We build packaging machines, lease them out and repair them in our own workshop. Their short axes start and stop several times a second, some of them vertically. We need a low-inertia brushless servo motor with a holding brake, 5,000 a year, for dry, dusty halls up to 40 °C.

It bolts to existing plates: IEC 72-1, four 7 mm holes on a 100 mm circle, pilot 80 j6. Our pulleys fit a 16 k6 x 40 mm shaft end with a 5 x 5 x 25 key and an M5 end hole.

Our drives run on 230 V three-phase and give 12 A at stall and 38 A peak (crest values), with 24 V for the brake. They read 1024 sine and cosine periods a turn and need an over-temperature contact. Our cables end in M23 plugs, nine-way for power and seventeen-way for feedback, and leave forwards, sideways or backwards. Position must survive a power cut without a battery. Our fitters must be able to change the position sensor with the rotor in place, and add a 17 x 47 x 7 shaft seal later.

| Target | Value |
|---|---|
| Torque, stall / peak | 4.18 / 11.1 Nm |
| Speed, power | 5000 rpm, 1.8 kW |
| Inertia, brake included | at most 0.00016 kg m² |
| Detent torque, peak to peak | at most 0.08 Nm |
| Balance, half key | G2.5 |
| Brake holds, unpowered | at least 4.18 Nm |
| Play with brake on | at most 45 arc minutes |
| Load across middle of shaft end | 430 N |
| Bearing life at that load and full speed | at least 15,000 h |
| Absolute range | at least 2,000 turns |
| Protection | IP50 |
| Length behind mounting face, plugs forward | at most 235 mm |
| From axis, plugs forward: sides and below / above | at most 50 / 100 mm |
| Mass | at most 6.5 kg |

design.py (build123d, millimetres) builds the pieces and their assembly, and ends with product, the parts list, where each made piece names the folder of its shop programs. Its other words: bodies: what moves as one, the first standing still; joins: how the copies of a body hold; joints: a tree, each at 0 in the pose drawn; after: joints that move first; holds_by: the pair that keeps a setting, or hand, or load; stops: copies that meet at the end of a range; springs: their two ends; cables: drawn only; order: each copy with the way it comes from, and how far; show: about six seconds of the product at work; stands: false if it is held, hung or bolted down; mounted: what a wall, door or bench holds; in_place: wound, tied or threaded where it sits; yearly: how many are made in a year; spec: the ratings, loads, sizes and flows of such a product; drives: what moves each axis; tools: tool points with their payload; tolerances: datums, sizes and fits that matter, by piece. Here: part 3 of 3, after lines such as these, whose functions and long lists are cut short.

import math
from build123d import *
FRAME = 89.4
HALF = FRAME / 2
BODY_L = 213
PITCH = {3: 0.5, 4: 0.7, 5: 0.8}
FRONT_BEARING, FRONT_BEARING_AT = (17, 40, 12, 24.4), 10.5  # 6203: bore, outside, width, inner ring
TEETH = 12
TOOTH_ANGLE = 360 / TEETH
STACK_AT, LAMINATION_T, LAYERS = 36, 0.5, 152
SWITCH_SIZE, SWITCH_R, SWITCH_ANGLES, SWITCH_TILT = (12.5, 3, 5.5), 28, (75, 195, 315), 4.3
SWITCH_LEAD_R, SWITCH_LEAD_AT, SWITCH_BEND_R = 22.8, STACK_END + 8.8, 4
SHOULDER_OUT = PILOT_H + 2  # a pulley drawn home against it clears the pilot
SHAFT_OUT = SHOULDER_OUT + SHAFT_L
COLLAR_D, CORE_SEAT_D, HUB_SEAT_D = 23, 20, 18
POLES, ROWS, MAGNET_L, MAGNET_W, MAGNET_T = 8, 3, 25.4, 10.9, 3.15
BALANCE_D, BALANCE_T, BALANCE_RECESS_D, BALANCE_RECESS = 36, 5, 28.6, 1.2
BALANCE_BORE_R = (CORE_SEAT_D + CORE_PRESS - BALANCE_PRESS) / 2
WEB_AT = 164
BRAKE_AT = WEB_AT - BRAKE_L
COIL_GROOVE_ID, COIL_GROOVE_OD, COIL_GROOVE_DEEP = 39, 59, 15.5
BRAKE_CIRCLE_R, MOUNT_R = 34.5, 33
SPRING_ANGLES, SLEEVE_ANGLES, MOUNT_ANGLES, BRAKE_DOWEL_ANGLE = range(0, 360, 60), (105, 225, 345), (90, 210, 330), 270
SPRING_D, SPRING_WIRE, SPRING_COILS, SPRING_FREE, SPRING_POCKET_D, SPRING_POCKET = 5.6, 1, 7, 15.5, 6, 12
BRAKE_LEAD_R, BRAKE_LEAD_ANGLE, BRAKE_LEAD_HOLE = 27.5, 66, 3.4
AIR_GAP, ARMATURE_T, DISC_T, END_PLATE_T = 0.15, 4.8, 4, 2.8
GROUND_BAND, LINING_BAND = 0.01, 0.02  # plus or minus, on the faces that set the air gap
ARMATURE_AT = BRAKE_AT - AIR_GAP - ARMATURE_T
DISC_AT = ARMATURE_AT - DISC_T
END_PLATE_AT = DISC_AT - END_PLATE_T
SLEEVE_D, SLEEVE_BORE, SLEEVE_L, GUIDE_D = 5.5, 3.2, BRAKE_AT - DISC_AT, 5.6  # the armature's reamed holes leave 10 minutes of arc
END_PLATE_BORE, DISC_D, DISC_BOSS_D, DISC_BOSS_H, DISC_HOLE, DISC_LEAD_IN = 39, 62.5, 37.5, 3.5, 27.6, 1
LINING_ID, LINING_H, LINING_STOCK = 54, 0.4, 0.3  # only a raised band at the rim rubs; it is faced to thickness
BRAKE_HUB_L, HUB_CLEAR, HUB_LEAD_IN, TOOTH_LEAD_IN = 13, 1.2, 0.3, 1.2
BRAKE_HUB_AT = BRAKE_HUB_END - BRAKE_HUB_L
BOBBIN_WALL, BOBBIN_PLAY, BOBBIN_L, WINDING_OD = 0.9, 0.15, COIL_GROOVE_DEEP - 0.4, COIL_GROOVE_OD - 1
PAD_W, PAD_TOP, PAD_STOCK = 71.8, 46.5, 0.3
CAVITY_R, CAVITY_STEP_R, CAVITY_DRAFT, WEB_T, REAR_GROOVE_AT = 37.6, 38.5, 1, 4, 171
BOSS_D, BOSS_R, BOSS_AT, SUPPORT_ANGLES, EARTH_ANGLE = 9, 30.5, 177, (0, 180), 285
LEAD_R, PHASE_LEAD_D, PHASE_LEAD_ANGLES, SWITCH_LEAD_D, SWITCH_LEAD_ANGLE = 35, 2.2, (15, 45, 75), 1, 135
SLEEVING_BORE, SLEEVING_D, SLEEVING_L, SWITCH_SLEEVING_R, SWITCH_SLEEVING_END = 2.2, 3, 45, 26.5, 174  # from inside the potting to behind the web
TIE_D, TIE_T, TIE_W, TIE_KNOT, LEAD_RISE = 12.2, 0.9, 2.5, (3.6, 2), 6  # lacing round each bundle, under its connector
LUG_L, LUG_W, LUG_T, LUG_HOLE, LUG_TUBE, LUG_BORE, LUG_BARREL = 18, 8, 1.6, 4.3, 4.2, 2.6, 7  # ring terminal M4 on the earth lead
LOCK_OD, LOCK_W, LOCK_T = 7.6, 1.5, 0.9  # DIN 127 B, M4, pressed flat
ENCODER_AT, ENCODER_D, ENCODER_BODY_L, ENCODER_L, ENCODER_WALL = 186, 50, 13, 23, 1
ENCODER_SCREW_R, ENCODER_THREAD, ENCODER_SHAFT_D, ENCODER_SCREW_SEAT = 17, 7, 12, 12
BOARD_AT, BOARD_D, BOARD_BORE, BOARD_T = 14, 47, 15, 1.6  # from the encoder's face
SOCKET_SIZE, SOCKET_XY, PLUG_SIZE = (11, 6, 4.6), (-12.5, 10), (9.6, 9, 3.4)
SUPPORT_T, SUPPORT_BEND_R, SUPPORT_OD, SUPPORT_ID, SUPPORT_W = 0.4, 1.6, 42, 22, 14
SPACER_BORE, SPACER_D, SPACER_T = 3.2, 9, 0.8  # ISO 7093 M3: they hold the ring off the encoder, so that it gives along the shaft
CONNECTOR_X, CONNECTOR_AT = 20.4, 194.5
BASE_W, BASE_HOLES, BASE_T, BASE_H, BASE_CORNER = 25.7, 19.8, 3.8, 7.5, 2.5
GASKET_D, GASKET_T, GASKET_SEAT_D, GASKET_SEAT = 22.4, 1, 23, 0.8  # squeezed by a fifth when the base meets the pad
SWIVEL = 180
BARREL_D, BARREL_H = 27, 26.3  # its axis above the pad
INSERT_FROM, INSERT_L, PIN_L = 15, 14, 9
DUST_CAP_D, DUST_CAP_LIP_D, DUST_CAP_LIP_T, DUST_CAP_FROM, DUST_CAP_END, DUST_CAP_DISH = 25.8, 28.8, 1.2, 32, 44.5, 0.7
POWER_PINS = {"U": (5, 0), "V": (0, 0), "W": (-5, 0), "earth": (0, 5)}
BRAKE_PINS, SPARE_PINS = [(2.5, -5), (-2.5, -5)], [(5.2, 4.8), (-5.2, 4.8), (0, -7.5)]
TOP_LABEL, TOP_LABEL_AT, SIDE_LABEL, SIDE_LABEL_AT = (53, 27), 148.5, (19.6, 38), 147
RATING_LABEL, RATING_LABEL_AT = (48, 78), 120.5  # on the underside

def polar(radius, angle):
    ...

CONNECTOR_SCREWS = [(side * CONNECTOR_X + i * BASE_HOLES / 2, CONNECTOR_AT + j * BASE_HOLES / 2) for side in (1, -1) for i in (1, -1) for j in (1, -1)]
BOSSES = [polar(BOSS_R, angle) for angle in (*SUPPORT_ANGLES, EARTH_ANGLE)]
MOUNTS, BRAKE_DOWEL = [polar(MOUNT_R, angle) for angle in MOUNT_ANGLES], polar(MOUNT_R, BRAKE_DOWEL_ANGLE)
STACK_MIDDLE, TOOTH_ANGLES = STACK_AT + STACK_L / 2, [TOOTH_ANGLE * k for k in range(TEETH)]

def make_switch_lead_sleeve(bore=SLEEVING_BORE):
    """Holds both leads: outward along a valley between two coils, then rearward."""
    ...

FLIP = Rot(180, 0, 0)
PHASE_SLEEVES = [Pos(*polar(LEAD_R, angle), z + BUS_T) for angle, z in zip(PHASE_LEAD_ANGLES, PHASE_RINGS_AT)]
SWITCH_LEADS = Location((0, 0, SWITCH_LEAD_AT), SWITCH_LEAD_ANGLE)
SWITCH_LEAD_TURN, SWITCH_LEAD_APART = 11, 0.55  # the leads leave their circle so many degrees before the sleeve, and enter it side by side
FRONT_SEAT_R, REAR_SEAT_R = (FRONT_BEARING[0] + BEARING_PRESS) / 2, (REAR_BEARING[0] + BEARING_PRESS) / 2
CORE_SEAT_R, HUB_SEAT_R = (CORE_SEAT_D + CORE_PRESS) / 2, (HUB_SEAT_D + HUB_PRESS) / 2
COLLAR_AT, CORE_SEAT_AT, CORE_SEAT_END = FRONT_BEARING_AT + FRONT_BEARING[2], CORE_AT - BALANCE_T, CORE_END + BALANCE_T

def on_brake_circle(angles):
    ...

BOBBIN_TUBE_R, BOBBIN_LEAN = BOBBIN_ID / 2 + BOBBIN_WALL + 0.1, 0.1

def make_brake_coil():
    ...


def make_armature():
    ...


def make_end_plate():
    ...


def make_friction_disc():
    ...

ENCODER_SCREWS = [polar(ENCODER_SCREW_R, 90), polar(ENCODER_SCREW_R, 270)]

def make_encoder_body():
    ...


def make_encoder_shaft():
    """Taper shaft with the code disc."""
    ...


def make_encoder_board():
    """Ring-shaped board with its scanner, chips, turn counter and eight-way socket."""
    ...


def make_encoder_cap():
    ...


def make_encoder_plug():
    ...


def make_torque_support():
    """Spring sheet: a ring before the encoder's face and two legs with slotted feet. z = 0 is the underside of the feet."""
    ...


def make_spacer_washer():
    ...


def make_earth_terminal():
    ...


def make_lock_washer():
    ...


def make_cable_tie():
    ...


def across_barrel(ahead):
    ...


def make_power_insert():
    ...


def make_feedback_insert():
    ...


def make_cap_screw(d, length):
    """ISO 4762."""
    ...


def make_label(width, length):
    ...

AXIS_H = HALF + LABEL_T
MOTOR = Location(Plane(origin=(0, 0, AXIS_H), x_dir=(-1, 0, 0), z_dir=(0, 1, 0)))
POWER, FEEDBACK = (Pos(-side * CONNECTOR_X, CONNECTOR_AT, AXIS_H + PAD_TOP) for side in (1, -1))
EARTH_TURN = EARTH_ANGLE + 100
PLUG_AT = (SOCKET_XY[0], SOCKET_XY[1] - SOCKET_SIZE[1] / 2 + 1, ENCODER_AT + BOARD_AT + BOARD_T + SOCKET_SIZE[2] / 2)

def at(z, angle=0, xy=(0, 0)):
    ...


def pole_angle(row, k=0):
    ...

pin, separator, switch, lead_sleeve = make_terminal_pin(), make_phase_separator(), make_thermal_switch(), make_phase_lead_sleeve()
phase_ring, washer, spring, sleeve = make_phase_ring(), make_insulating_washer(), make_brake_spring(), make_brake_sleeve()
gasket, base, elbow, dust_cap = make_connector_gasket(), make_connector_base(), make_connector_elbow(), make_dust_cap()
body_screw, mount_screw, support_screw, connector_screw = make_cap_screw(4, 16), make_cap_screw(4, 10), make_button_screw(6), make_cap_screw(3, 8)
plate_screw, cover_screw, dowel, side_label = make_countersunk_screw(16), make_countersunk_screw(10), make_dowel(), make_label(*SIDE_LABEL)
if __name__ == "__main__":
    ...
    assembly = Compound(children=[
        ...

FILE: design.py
        at(BRAKE_AT + COIL_GROOVE_DEEP - BOBBIN_L + BOBBIN_WALL + BOBBIN_LEAN) * make_brake_coil(),  # Brake coil-1
        *[at(BRAKE_AT - AIR_GAP, 0, xy) * spring for xy in on_brake_circle(SPRING_ANGLES)],  # Brake spring
        at(ARMATURE_AT) * make_armature(),  # Armature-1
        at(DISC_AT) * make_friction_disc(),  # Friction disc-1
        at(END_PLATE_AT) * make_end_plate(),  # End plate-1
        *[at(DISC_AT, 0, xy) * sleeve for xy in on_brake_circle(SLEEVE_ANGLES)],  # Brake sleeve
        *[at(END_PLATE_AT, 0, xy) * FLIP * plate_screw for xy in on_brake_circle(SLEEVE_ANGLES)],  # End plate screw
        *[at(WEB_AT + WEB_T, 0, xy) * mount_screw for xy in MOUNTS],  # Brake screw
        at(BOSS_AT, EARTH_TURN, BOSSES[2]) * make_earth_terminal(),  # Earth terminal-1
        at(BOSS_AT + LUG_T, 0, BOSSES[2]) * make_lock_washer(),  # Lock washer-1
        at(BOSS_AT + LUG_T + LOCK_T, 0, BOSSES[2]) * make_cap_screw(4, 8),  # Earth screw-1
        *[MOTOR * place * lead_sleeve for place in PHASE_SLEEVES],  # Phase lead sleeve
        MOTOR * SWITCH_LEADS * make_switch_lead_sleeve(),  # Switch lead sleeve-1
        at(ENCODER_AT) * make_encoder_body(),  # Encoder body-1
        at(ENCODER_AT) * make_encoder_shaft(),  # Encoder shaft-1
        at(ENCODER_AT + BOARD_AT) * make_encoder_board(),  # Encoder board-1
        at(ENCODER_AT) * make_encoder_cap(),  # Encoder cap-1
        MOTOR * Pos(PLUG_AT) * make_encoder_plug(),  # Encoder plug-1
        at(ENCODER_AT + ENCODER_SCREW_SEAT) * make_cap_screw(5, 35),  # Encoder screw-1
        at(BOSS_AT) * make_torque_support(),  # Torque support-1
        *[at(ENCODER_AT - SPACER_T, 0, xy) * make_spacer_washer() for xy in ENCODER_SCREWS],  # Spacer washer
        *[at(ENCODER_AT - SPACER_T - SUPPORT_T, 0, xy) * FLIP * support_screw for xy in ENCODER_SCREWS],  # Support screw
        *[at(BOSS_AT + SUPPORT_T, 0, xy) * support_screw for xy in BOSSES[:2]],  # Support screw
        *[place * Pos(0, 0, -GASKET_SEAT) * make_cable_tie() for place in (POWER, FEEDBACK)],  # Cable tie
        *[place * Pos(0, 0, -GASKET_SEAT) * gasket for place in (POWER, FEEDBACK)],  # Connector gasket
        POWER * base,  # Power connector base-1
        POWER * elbow,  # Power connector elbow-1
        POWER * make_power_insert(),  # Power connector insert-1
        FEEDBACK * base,  # Feedback connector base-1
        FEEDBACK * elbow,  # Feedback connector elbow-1
        FEEDBACK * make_feedback_insert(),  # Feedback connector insert-1
        *[Pos(-x, z, AXIS_H + PAD_TOP + BASE_T) * connector_screw for x, z in CONNECTOR_SCREWS],  # Connector screw
        *[place * across_barrel(DUST_CAP_FROM).location * dust_cap for place in (POWER, FEEDBACK)],  # Dust cap
        Pos(0, TOP_LABEL_AT, AXIS_H + HALF) * make_label(*TOP_LABEL),  # Type label-1
        Pos(0, RATING_LABEL_AT, 0) * make_label(*RATING_LABEL),  # Rating label-1
        *[Pos(side * HALF, SIDE_LABEL_AT, AXIS_H) * Rot(0, side * 90, 0) * side_label for side in (-1, 1)],  # Warning label
    ])


# ---------------------------------------------------------------- product
def spot(x, y, z):
    """A point of the motor in the product's frame."""
    return [round(-x, 3), round(z, 3), round(y + AXIS_H, 3)]


def way(x, y, z):
    return [round(-x, 3), round(z, 3), round(y, 3)]


def copies(piece, first, last=None):
    return [f"{piece}-{k}" for k in (range(first, last + 1) if last else range(1, first + 1))]


def made(folder, material, finish, **more):
    return {"folder": folder, "material": material, "finish": finish, **more}


def bought(name, material, finish, grams, **more):
    return {"bought": name, "material": material, "finish": finish, "grams": grams, **more}


def tapped(size, mouth, into, depth):
    return {"male": False, "d": size, "pitch": PITCH[size], "from": list(mouth), "to": [a + depth * b for a, b in zip(mouth, into)]}


def put(names, side, travel=60):
    return {"put": [names] if isinstance(names, str) else list(names), "from": side, "travel": travel}


REARWARD, FORWARD, UP, DOWN = (0, 0, 1), (0, 0, -1), (0, 1, 0), (0, -1, 0)
FRONT, REAR, ABOVE, BELOW = way(*FORWARD), way(*REARWARD), way(*UP), way(*DOWN)
BLACK = "#1c1e21 paint"
ENCODER = "multi-turn optical sin/cos encoder, 1024 periods, 4096 turns, 5 V, 50 mm, taper shaft 1:10 with M6 jacking thread"
POWER_CONNECTOR = "M23 right-angle swivel power connector, 9 contacts, 630 V 30 A"
FEEDBACK_CONNECTOR = "M23 right-angle swivel signal connector, 17 contacts"

pieces = {
    "Front flange": made("front_flange", "aluminium A380", "#666563 aluminium"),
    "Stator housing": made("stator_housing", "aluminium 6063-T6", BLACK),
    "Rear housing": made("rear_housing", "aluminium A380", BLACK),
    "Rear cover": made("rear_cover", "aluminium A380", BLACK),
    "Tooth lamination": made("tooth_lamination", "electrical steel M400-50A", "grey steel"),
    "End cap": made("end_cap", "PPS-GF40", "#d8cdb0 plastic"),
    "Slot liner": made("slot_liner", "PPSU", "#efe9d8 plastic", flexible=True),
    "Phase separator": made("phase_separator", "PPSU", "#efe9d8 plastic", flexible=True),
    "Stator coil": bought("enamelled copper winding wire 0.6 mm, grade 2, 200 C, 102 turns", "copper", "copper", 50),
    "Terminal pin": bought("round terminal pin for coil formers, 1 x 13.3, with a knurled foot, tinned brass", "brass", "tin", 0.09),
    "Potting": bought("potting resin, mineral-filled epoxy, 180 C, 1 W/mK", "epoxy resin", "#33302c plastic", 115),
    "Retaining ring": made("retaining_ring", "PPS-GF40", "#d8cdb0 plastic"),
    "Connection carrier": made("connection_carrier", "PPS-GF40", "#d8cdb0 plastic"),
    "Star ring": made("star_ring", "copper", "tin"),
    "Phase ring": made("phase_ring", "copper", "tin"),
    "Insulating washer": made("insulating_washer", "PPSU", "#efe9d8 plastic"),
    "Thermal switch": bought("thermal switch for windings, 155 C, normally closed, 2 A, in a 4 kV insulating cap", "PBT", "white plastic", 0.6),
    "Shaft": made("shaft", "steel C45", "bright steel"),
    "Key": bought("parallel key DIN6885 A 5 x 5 x 25, steel C45", "steel C45", "bright steel", 4.7),
    "Hub key": bought("parallel key DIN6885 A 5 x 5 x 12, steel C45", "steel C45", "bright steel", 2.1),
    "Rotor core": made("rotor_core", "sintered steel", "grey steel"),
    "Balance ring": made("balance_ring", "brass C360", "brass"),
    "Magnet": bought("arc magnet NdFeB N38UH, R15.55 x R18.7 x 10.9 x 25.4, nickel plated", "neodymium", "nickel", 6.6),
    "Rotor band": bought("aramid banding tape in epoxy, 0.3 mm", "aramid and epoxy", "#c9a53a plastic", 3.6),
    # Both bearings are sealed (2RS), with clearance C3 for their tight seats and polyurea grease for 150 C
    "Front bearing inner": {"bought": "BEARING 6203", "finish": "bright steel"},
    "Front bearing outer": {"bought": "BEARING 6203", "finish": "black rubber"},
    "Rear bearing inner": {"bought": "BEARING 6202", "finish": "bright steel"},
    "Rear bearing outer": {"bought": "BEARING 6202", "finish": "black rubber"},
    "Bore circlip": bought("bore circlip DIN 472 40 x 1.75, groove 42.5 x 1.85", "spring steel", "blackened spring steel", 5),
    "Wave washer": bought("wave spring washer for bearing 6202, 34.6 x 29 x 0.4, 60 N", "spring steel", "bright steel", 0.9, flexible=True),
    "Brake hub": made("brake_hub", "sintered steel", "grey steel"),
    "Brake body": made("brake_body", "free-cutting steel 11SMnPb30", "zinc steel"),
    "Bobbin": made("bobbin", "PPS-GF40", "#d8cdb0 plastic"),
    "Brake coil": bought("enamelled copper winding wire 0.265 mm, 1000 turns, coil 24 V 12 W", "copper", "copper", 77),
    "Brake spring": made("brake_spring", "spring steel", "spring steel"),
    "Armature": made("armature", "mild steel S235", "grey steel"),
    "Friction disc": made("friction_disc", "bakelite", "#4a3b30 plastic"),  # phenolic friction compound
    "End plate": made("end_plate", "steel DC01", "grey steel"),
    "Brake sleeve": made("brake_sleeve", "stainless steel 303", "stainless steel"),
    "Earth terminal": bought("bare ring terminal 2.5 mm2, M4", "copper, tinned", "tin", 1.2),
    "Lock washer": bought("spring lock washer M4, DIN 127 B, 4.1 x 7.6 x 0.9", "zinc steel", "zinc steel", 0.19),
    "Phase lead sleeve": bought("varnished braided sleeving for cable, class H, 2.2 x 0.4, 4 kV, 180 C", "aramid fabric", "#b5533c plastic", 0.22),
    "Switch lead sleeve": bought("varnished braided sleeving for cable, class H, 2.2 x 0.4, 4 kV, 180 C", "aramid fabric", "#b5533c plastic", 0.3),
    "Cable tie": bought("cable tie of polyester lacing tape 2.5 x 0.3, 175 C, three turns and a knot", "PET", "white plastic", 0.15),
    "Encoder body": bought(ENCODER, "aluminium", "aluminium", 75, threads=[tapped(3, (*xy, 0), REARWARD, ENCODER_THREAD) for xy in ENCODER_SCREWS]),
    "Encoder shaft": bought(ENCODER, "stainless steel", "bright steel", 20),
    "Encoder board": bought(ENCODER, "FR4", "green", 10),
    "Encoder cap": bought(ENCODER, "aluminium", "aluminium", 9),
    "Encoder plug": bought("keyed crimp plug, 8 ways, 1.25 mm pitch", "PA6", "white plastic", 0.4),
    "Torque support": made("torque_support", "stainless spring steel 301", "stainless steel", flexible=True),
    "Spacer washer": bought("large or penny washer ISO7093 M3, 9 x 0.8, zinc steel", "mild steel", "zinc steel", 0.35),
    "Connector gasket": made("connector_gasket", "rubber NBR", "black rubber"),
    "Power connector base": bought(POWER_CONNECTOR, "zinc", BLACK, 20),
    "Power connector elbow": bought(POWER_CONNECTOR, "zinc", BLACK, 85),
    "Power connector insert": bought(POWER_CONNECTOR, "PA6 with gilt brass contacts", "#d9772b plastic", 14),
    "Feedback connector base": bought(FEEDBACK_CONNECTOR, "zinc", BLACK, 20),
    "Feedback connector elbow": bought(FEEDBACK_CONNECTOR, "zinc", BLACK, 85),
    "Feedback connector insert": bought(FEEDBACK_CONNECTOR, "PBT with gilt brass contacts", "#5c8a4a plastic", 11),
    "Dust cap": bought("push-on dust cap for M23 receptacles", "LDPE", "#222226 plastic", 2.5),
    "Type label": bought("self-adhesive polyester label 53 x 27", "PET", "white plastic", 0.2),
    "Rating label": bought("self-adhesive polyester label 78 x 48", "PET", "white plastic", 0.5),
    "Warning label": bought("self-adhesive polyester label 38 x 19.6", "PET", "#efe28a plastic", 0.1),
    "Flange O-ring": {"bought": "ORING 75x1.5"},
    "Housing O-ring": {"bought": "ORING 78x1.5"},
    "Cover O-ring": {"bought": "ORING 76x1.5"},
    "Dowel": {"bought": "ISO2338 3x8"},
    "Body screw": {"bought": "ISO4762 M4x16", "finish": "blackened steel"},
    "Brake screw": {"bought": "ISO4762 M4x10"},
    "Earth screw": {"bought": "ISO4762 M4x8"},
    "Encoder screw": {"bought": "ISO4762 M5x35"},
    "Support screw": {"bought": "ISO7380 M3x6"},
    "Connector screw": {"bought": "ISO4762 M3x8", "finish": "blackened steel"},
    "End plate screw": {"bought": "ISO10642 M3x16"},
    "Cover screw": {"bought": "ISO10642 M3x10", "finish": "blackened steel"},
}


def stack(tooth):
    return copies("Tooth lamination", tooth * LAYERS + 1, (tooth + 1) * LAYERS)


def pair(piece, tooth):
    return copies(piece, 2 * tooth + 1, 2 * tooth + 2)


def tooth_joins(tooth):
    """The resin soaks each wound tooth and bonds it into one block."""
    sheets, coil = stack(tooth), f"Stator coil-{tooth + 1}"
    joins = [[a, b, "glue"] for a, b in zip(sheets, sheets[1:])]
    joins += [[cap, sheet, "glue"] for cap, sheet in zip(pair("End cap", tooth), (sheets[0], sheets[-1]))]
    joins += [[liner, other, "glue"] for liner in pair("Slot liner", tooth) for other in (sheets[0], coil)]
    joins += [[sheets[0], "Retaining ring-1", "glue"], [sheets[-1], "Connection carrier-1", "glue"]]
    joins += [[sheets[0], "Stator housing-1", "glue"], [coil, "Potting-1", "glue"], [f"Phase separator-{tooth + 1}", coil, "glue"]]
    for pin, ring in zip(pair("Terminal pin", tooth), (f"Phase ring-{(tooth + 1) % 3 + 1}", "Star ring-1")):
        joins += [[pin, pair("End cap", tooth)[1], "press"], [coil, pin, "solder"], [pin, ring, "solder"]]
    return joins


def tooth_steps(tooth):
    front_cap, rear_cap = pair("End cap", tooth)
    liners = [put(name, way(*polar(1, TOOTH_ANGLES[tooth] + turn), 0), 15) for name, turn in zip(pair("Slot liner", tooth), (90, -90))]
    return {"group": f"tooth {tooth + 1}", "steps": [*[put(sheet, REAR, 2) for sheet in stack(tooth)], put(front_cap, FRONT, 15), put(rear_cap, REAR, 15),
                                                     put(pair("Terminal pin", tooth), REAR, 10), *liners, {"put": [f"Stator coil-{tooth + 1}"], "in_place": "wound"},
                                                     put(f"Phase separator-{tooth + 1}", way(*polar(1, TOOTH_ANGLES[tooth] + TOOTH_ANGLE / 2 + 90), 0), 10)]}


def connector_steps(kind, first):
    """The base is screwed down first. The elbow snaps on its swivel; the leads are drawn out through its nose, crimped, and go back with the insert."""
    return [put(f"{kind} connector base-1", ABOVE, 20), put(copies("Connector screw", first + 1, first + 4), ABOVE, 20),
            put(f"{kind} connector elbow-1", ABOVE, 20), put(f"{kind} connector insert-1", FRONT, 35)]


def lead(d, finish, path, elbow=None):
    """A wire through (point, direction) pairs of the motor; its last point turns with a connector's elbow."""
    bodies = ["frame"] * (len(path) - 1) + [elbow or "frame"]
    return {"d": d, "finish": finish, "through": [[body, spot(*point), way(*direction)] for body, (point, direction) in zip(bodies, path)]}


def into_connector(side, pin, behind, bend):
    """Up through the pad, so far behind the swivel's axis (before it if negative), and forward to a contact."""
    x, z, top = side * CONNECTOR_X + pin[0], CONNECTOR_AT + behind, PAD_TOP + BARREL_H + pin[1]
    return [((x, PAD_TOP - LEAD_RISE, z), UP), ((x, top - bend, z), UP), ((x, top, CONNECTOR_AT - INSERT_FROM), FORWARD)]


PHASE_BOW_R, PHASE_BOW_ANGLES, PHASE_BOW_WAYS = 32.5, (23, 46, 69), ((-0.4, 0.5, 0.8), (-0.2, 0, 1), (0.3, -0.1, 1))  # the leads bow inward behind their sleeves
SWITCH_SIDE = math.degrees(SWITCH_SIZE[1] / 2 / SWITCH_LEAD_R)


def phase_lead(k, phase, finish):
    x, y, ear = PHASE_SLEEVES[k].position
    sleeved = [((x, y, z), REARWARD) for z in (ear, ear + SLEEVING_L)]
    return lead(PHASE_LEAD_D, finish, [*sleeved, ((*polar(PHASE_BOW_R, PHASE_BOW_ANGLES[k]), ENCODER_AT + 1), PHASE_BOW_WAYS[k]), *into_connector(1, POWER_PINS[phase], 0, 12)], "power elbow")


def brake_lead(side, finish):
    start = polar(BRAKE_LEAD_R, BRAKE_LEAD_ANGLE - 1.4 * side)
    coil_end = BRAKE_AT + COIL_GROOVE_DEEP - BOBBIN_WALL - BOBBIN_LEAN
    path = [((*start, coil_end), REARWARD), ((*start, WEB_AT + WEB_T), REARWARD), ((*polar(28, BRAKE_LEAD_ANGLE - 9 - 4 * side), BOSS_AT + 4), REARWARD)]
    return lead(1.2, finish, path + into_connector(1, BRAKE_PINS[side < 0], -4.5, 9), "power elbow")


def round_stator(start, end):
    """On the circle of the switch leads, from one angle to another."""
    steps, turn = math.ceil(abs(end - start) / 30), math.copysign(90, end - start)
    angles = [start + (end - start) * k / steps for k in range(steps + 1)]
    return [((*polar(SWITCH_LEAD_R, angle), SWITCH_LEAD_AT), (*polar(1, angle + turn), 0)) for angle in angles]


def switch_link(start):
    return lead(SWITCH_LEAD_D, "white plastic", round_stator(start + SWITCH_SIDE, start + 120 - SWITCH_SIDE))


def switch_lead(side):
    def sleeved(radius, z):
        return tuple(Vector(radius, side * SWITCH_LEAD_APART, z).rotate(Axis.Z, SWITCH_LEAD_ANGLE))
    outward = (*polar(1, SWITCH_LEAD_ANGLE), 0)
    path = [*round_stator(SWITCH_LEAD_ANGLE + side * (60 - SWITCH_SIDE), SWITCH_LEAD_ANGLE + side * SWITCH_LEAD_TURN),
            *[(sleeved(radius, SWITCH_LEAD_AT), outward) for radius in (SWITCH_SLEEVING_R, LEAD_R - SWITCH_BEND_R)],
            *[(sleeved(LEAD_R, z), REARWARD) for z in (SWITCH_LEAD_AT + SWITCH_BEND_R, SWITCH_SLEEVING_END)],
            ((*polar(PHASE_BOW_R, SWITCH_LEAD_ANGLE + 2 * side - 4), ENCODER_AT + 1), (0.1, 0.5, 0.85))]
    return lead(SWITCH_LEAD_D, "white plastic", path + into_connector(-1, polar(7, 270 - 16 * side), -5.2, 8), "feedback elbow")


def earth_lead():
    along = (*polar(1, EARTH_TURN), 0)
    barrel = Vector(*BOSSES[2], BOSS_AT + LUG_TUBE / 2) + Vector(along) * (LUG_L - LUG_W / 2)
    path = [(tuple(barrel), along), ((*polar(31, 345), ENCODER_AT + 3), (0.2, 0.8, 0.55)), ((*polar(31, 20), CONNECTOR_AT + 4), (-0.34, 0.94, 0.1))]
    return lead(PHASE_LEAD_D, "#9cc43a plastic", path + into_connector(1, POWER_PINS["earth"], 4.5, 16), "power elbow")


def encoder_lead():
    plug = (PLUG_AT[0], PLUG_AT[1] + PLUG_SIZE[1], PLUG_AT[2])
    return lead(3.2, "grey plastic", [(plug, UP), *into_connector(-1, (0, 0), 4.5, 16)], "feedback elbow")

ROTOR = ["Shaft-1", "Key-1", "Hub key-1", *copies("Rotor core", ROWS), *copies("Balance ring", 2), *copies("Magnet", POLES * ROWS), "Rotor band-1", "Front bearing inner-1",
         "Rear bearing inner-1", "Brake hub-1", "Friction disc-1", "Encoder shaft-1", "Encoder screw-1"]
BUS_STACK = ["Star ring-1", "Insulating washer-1", "Phase ring-1", "Insulating washer-2", "Phase ring-2", "Insulating washer-3", "Phase ring-3"]
SLEEVES = [*copies("Phase lead sleeve", 3), "Switch lead sleeve-1"]
ENCODER_PARTS = ["Encoder body-1", "Encoder shaft-1", "Encoder board-1", "Encoder cap-1"]
MID_SHAFT = spot(0, 0, -(SHAFT_OUT + SHOULDER_OUT) / 2)

product = {
    "name": "Low-inertia servo motor, 100 mm frame, with brake",
    "yearly": 5000,
    "pieces": pieces,
    # The friction disc turns with the rotor, but floats along the hub's teeth by half the air gap
    "bodies": {"frame": ["Stator housing-1"], "rotor": ROTOR, "armature": ["Armature-1"],
               "power elbow": ["Power connector elbow-1", "Power connector insert-1", "Dust cap-1"],
               "feedback elbow": ["Feedback connector elbow-1", "Feedback connector insert-1", "Dust cap-2"]},
    "joins": [
        *[join for tooth in range(TEETH) for join in tooth_joins(tooth)],
        *[[a, b, "glue"] for a, b in zip(["Connection carrier-1", *BUS_STACK], BUS_STACK)],
        *[[f"Thermal switch-{k + 1}", f"Stator coil-{int(angle // TOOTH_ANGLE) + side}", "glue"] for k, angle in enumerate(SWITCH_ANGLES) for side in (1, 2)],
        *[[name, "Potting-1", "glue"] for name in ("Stator housing-1", "Connection carrier-1", *copies("Thermal switch", 3), *SLEEVES)],
        *[[name, "Shaft-1", "press"] for name in (*copies("Rotor core", ROWS), *copies("Balance ring", 2), "Brake hub-1", "Key-1", "Hub key-1")],
        ["Front bearing inner-1", "Shaft-1", "press"], ["Rear bearing inner-1", "Shaft-1", "press"],
        *[[magnet, f"Rotor core-{k // POLES + 1}", "glue"] for k, magnet in enumerate(copies("Magnet", POLES * ROWS))], ["Rotor band-1", "Magnet-1", "glue"],
        ["Bore circlip-1", "Front flange-1", "snap"],
        ["Dowel-1", "Stator housing-1", "press"], ["Dowel-2", "Stator housing-1", "press"], ["Dowel-3", "Brake body-1", "press"],
        ["Bobbin-1", "Brake body-1", "glue"], ["Brake coil-1", "Bobbin-1", "linked"],
        ["Encoder plug-1", "Encoder board-1", "press"],
        # Every screw but the earth's goes in with thread-locker; listed are those that turn, or that the brake shakes
        ["Encoder screw-1", "Shaft-1", "glue"], *[[screw, "Brake body-1", "glue"] for screw in copies("End plate screw", 3) + copies("Brake screw", 3)],
        ["Dust cap-1", "Power connector elbow-1", "press"], ["Dust cap-2", "Feedback connector elbow-1", "press"],
        *[[label, "Stator housing-1", "glue"] for label in ("Type label-1", "Rating label-1", "Warning label-1", "Warning label-2")]],
    "joints": [
        {"name": "brake release", "type": "slide", "on": "frame", "moves": "armature", "at": spot(0, 0, ARMATURE_AT), "axis": REAR, "range": [0, AIR_GAP]},
        {"name": "shaft", "type": "hinge", "on": "frame", "moves": "rotor", "at": spot(0, 0, FRONT_BEARING_AT), "axis": FRONT, "after": {"brake release": AIR_GAP}},
        # Each elbow keeps its setting by the friction of the seal inside its swivel, and has its stops there
        {"name": "power swivel", "type": "hinge", "on": "frame", "moves": "power elbow", "at": spot(CONNECTOR_X, PAD_TOP + BASE_H, CONNECTOR_AT), "axis": BELOW,
         "range": [0, SWIVEL], "holds_by": ["Power connector base-1", "Power connector elbow-1"]},
        {"name": "feedback swivel", "type": "hinge", "on": "frame", "moves": "feedback elbow", "at": spot(-CONNECTOR_X, PAD_TOP + BASE_H, CONNECTOR_AT), "axis": ABOVE,
         "range": [0, SWIVEL], "holds_by": ["Feedback connector base-1", "Feedback connector elbow-1"]}],
    "stops": [{"joint": "brake release", "at": 0, "between": ["Armature-1", "Friction disc-1"]}, {"joint": "brake release", "at": AIR_GAP, "between": ["Armature-1", "Brake body-1"]}],
    "springs": [{"copy": f"Brake spring-{k + 1}", "from": ["frame", spot(*xy, BRAKE_AT + SPRING_POCKET)], "to": ["armature", spot(*xy, BRAKE_AT - AIR_GAP)]}
                for k, xy in enumerate(on_brake_circle(SPRING_ANGLES))],
    # The brake's six springs press with 300 N at a radius of 29.2: it holds 4.2 Nm at a friction of 0.24 and 7 Nm at 0.4, with 33 minutes of arc of play.
    # Hot and at 21.6 V its coil pulls with 550 N across the new gap, and with 300 N, against 287 N of springs, across a gap worn to twice that.
    "drives": [{"joint": "shaft", "by": ["Stator coil-1", "Magnet-1"], "rated": 4.18, "peak": 11.1, "speed": 5000 * 6, "brake": True}],
    "tools": [{"on": "Shaft-1", "at": MID_SHAFT, "payload_kg": 43}],
    # Rails, all from the drive in its cabinet, which has the fuses and the current limit, and removes the torque at an emergency stop:
    #   230 V three-phase, 12 A crest (38 A peak): power contacts A, B, C -> sleeved 1.5 mm2 leads -> phase rings -> pins -> coils -> pins -> star ring
    #   earth: power connector -> 1.5 mm2 lead -> ring terminal under a screw of its own in the rear housing
    #   24 V, 0.5 A: power contacts F, G -> 0.34 mm2 leads -> brake coil; without it the springs hold the shaft
    #   5 V, 0.1 A: feedback contacts 9, 10 -> encoder; sine, cosine and RS-485 return on 1 to 6, all in one eight-wire lead
    #   the drive's over-temperature input: feedback contacts 13, 14 -> two PTFE leads, sleeved and potted -> three thermal switches in series
    "cables": [phase_lead(0, "U", "brown plastic"), phase_lead(1, "V", "black plastic"), phase_lead(2, "W", "blue plastic"), earth_lead(),
               brake_lead(1, "red plastic"), brake_lead(-1, "black plastic"), switch_lead(1), switch_lead(-1), *[switch_link(angle) for angle in SWITCH_ANGLES[1:]], encoder_lead()],
    "order": [
        {"put": ["Stator housing-1"]},
        *[tooth_steps(tooth) for tooth in range(TEETH)],
        {"group": "stator", "steps": [*[put(f"@tooth {tooth + 1}", REAR, 110) for tooth in range(TEETH)], put("Retaining ring-1", FRONT, 20),
                                      put([*copies("Thermal switch", 3), "Switch lead sleeve-1"], REAR, 20), put("Connection carrier-1", REAR, 70),
                                      *[put(name, REAR, 55) for name in BUS_STACK], put(copies("Phase lead sleeve", 3), REAR, 10)]},
        put("@stator", REAR, 160), {"put": ["Potting-1"], "in_place": "poured"}, put("Dowel-1", FRONT, 10), put("Dowel-2", REAR, 10),
        {"group": "flange", "steps": [{"put": ["Front flange-1"]}, put(["Front bearing outer-1", "Front bearing inner-1"], FRONT, 30), put("Bore circlip-1", FRONT, 20),
                                      put("Flange O-ring-1", REAR, 20)]},
        put("@flange", FRONT, 30), put(copies("Body screw", 4), FRONT, 30),
        # Cores, rings and hub go on warm. The finished rotor is spun with a half key, and its two rings are drilled to grade G2.5: 2.4 g mm in each.
        {"group": "rotor", "steps": [{"put": ["Shaft-1"]}, put("Balance ring-1", REAR, 160), *[put(core, REAR, 150) for core in copies("Rotor core", ROWS)], put("Balance ring-2", REAR, 75),
                                     *[put([f"Magnet-{row * POLES + k + 1}"], way(*polar(1, pole_angle(row, k)), 0), 10) for row in range(ROWS) for k in range(POLES)],
                                     {"put": ["Rotor band-1"], "in_place": "wound"}, put("Hub key-1", BELOW, 10), put("Brake hub-1", REAR, 60)]},
        {"group": "brake coil", "steps": [{"put": ["Bobbin-1"]}, {"put": ["Brake coil-1"], "in_place": "wound"}]},
        # A toothed mandrel centres the disc while the brake is screwed shut.
        {"group": "brake", "steps": [{"put": ["Brake body-1"]}, put("Dowel-3", REAR, 10), put("@brake coil", FRONT, 20), put(copies("Brake spring", 6), FRONT, 20),
                                     put(copies("Brake sleeve", 3), FRONT, 15), put("Armature-1", FRONT, 15), put("Friction disc-1", FRONT, 15), put("End plate-1", FRONT, 15),
                                     put(copies("End plate screw", 3), FRONT, 25)]},
        {"group": "rear", "steps": [{"put": ["Rear housing-1"]}, put("Wave washer-1", FRONT, 25), put("Housing O-ring-1", FRONT, 20)]},
        # Brake and rear housing go on the rotor at the bench, in full view and with the brake released; a fixture then guides all into the stator.
        {"group": "rotor and brake", "steps": [{"put": ["@rotor"]}, put("@brake", REAR, 60), put(["Rear bearing inner-1", "Rear bearing outer-1"], REAR, 25),
                                               put("@rear", REAR, 40), put(copies("Brake screw", 3), REAR, 60)]},
        put("@rotor and brake", REAR, 230), put(copies("Body screw", 5, 8), REAR, 45),
        put("Earth terminal-1", REAR, 45), put("Lock washer-1", REAR, 45), put("Earth screw-1", REAR, 45),
        {"group": "encoder", "steps": [{"put": ENCODER_PARTS}, put(copies("Spacer washer", 2), FRONT, 20), put("Torque support-1", FRONT, 25),
                                       put(copies("Support screw", 2), FRONT, 20), put("Encoder plug-1", ABOVE, 20)]},
        put("@encoder", REAR, 50), put("Encoder screw-1", REAR, 55), put(copies("Support screw", 3, 4), REAR, 45),
        {"put": copies("Cable tie", 2), "in_place": "tied"}, put(copies("Connector gasket", 2), ABOVE, 10), *connector_steps("Power", 0), *connector_steps("Feedback", 4),
        {"group": "cover", "steps": [{"put": ["Rear cover-1"]}, put("Cover O-ring-1", FRONT, 10)]},
        put("@cover", REAR, 15), put(copies("Cover screw", 4), REAR, 20),
        put("Type label-1", ABOVE, 5), put("Rating label-1", BELOW, 5), put("Warning label-1", [-1, 0, 0], 5), put("Warning label-2", [1, 0, 0], 5),
        put(copies("Dust cap", 2), FRONT, 20), put("Key-1", BELOW, 10)],
    "show": [{"move": {"power swivel": SWIVEL / 2, "feedback swivel": SWIVEL / 2}, "seconds": 1}, {"move": {"power swivel": 0, "feedback swivel": 0}, "seconds": 0.8},
             {"move": {"brake release": AIR_GAP}, "seconds": 0.3}, {"move": {"shaft": 900}, "seconds": 2}, {"move": {"shaft": 810}, "seconds": 0.5},
             {"move": {"shaft": 0}, "seconds": 1.4}, {"move": {"brake release": 0}, "seconds": 0.3}],
    # The front bearing's seat alone holds the rotor against a push on the shaft; hub and balance rings, too, stay in place by their fits.
    "tolerances": {
        "Shaft": {"datums": [[CORE_SEAT_R, 0, STACK_MIDDLE], [(CORE_SEAT_D + COLLAR_D) / 4, 0, CORE_SEAT_AT]],
                  "features": [{"at": [FRONT_SEAT_R, 0, FRONT_BEARING_AT], "size": "js5"}, {"at": [HUB_SEAT_R, 0, BRAKE_HUB_AT + BRAKE_HUB_L / 2], "size": "h5"}]},
        "Brake hub": {"features": [{"at": [HUB_SEAT_D / 2, 0, BRAKE_HUB_L / 2], "size": "H5"}]},
        "Balance ring": {"features": [{"at": [BALANCE_BORE_R, 0, BALANCE_T / 2], "size": "H6", "ra": 0.8}]},
        "Brake sleeve": {"features": [{"at": [(SLEEVE_BORE + SLEEVE_D) / 4, 0, 0], "place": GROUND_BAND}]},
        "Armature": {"features": [{"at": [BRAKE_CIRCLE_R, 0, ARMATURE_T], "place": GROUND_BAND}]},
        "Friction disc": {"features": [{"at": [(LINING_ID + DISC_D) / 4, 0, z], "place": LINING_BAND} for z in (0, DISC_T)]}},
    "stands": False,
    "mounted": ["Front flange-1"],
    "spec": {"size": [FRAME, BODY_L + SHAFT_OUT, 132], "grams": 5600, "volts": 230, "watts": 1800, "ip": 50, "mates": [["Front flange-1", "PCD 100"], ["Shaft-1", "M5"]],
             "loads": [{"on": "Shaft-1", "newtons": 430, "way": BELOW, "at": MID_SHAFT}, {"joint": "shaft", "newton_metres": 11.1}]},
}
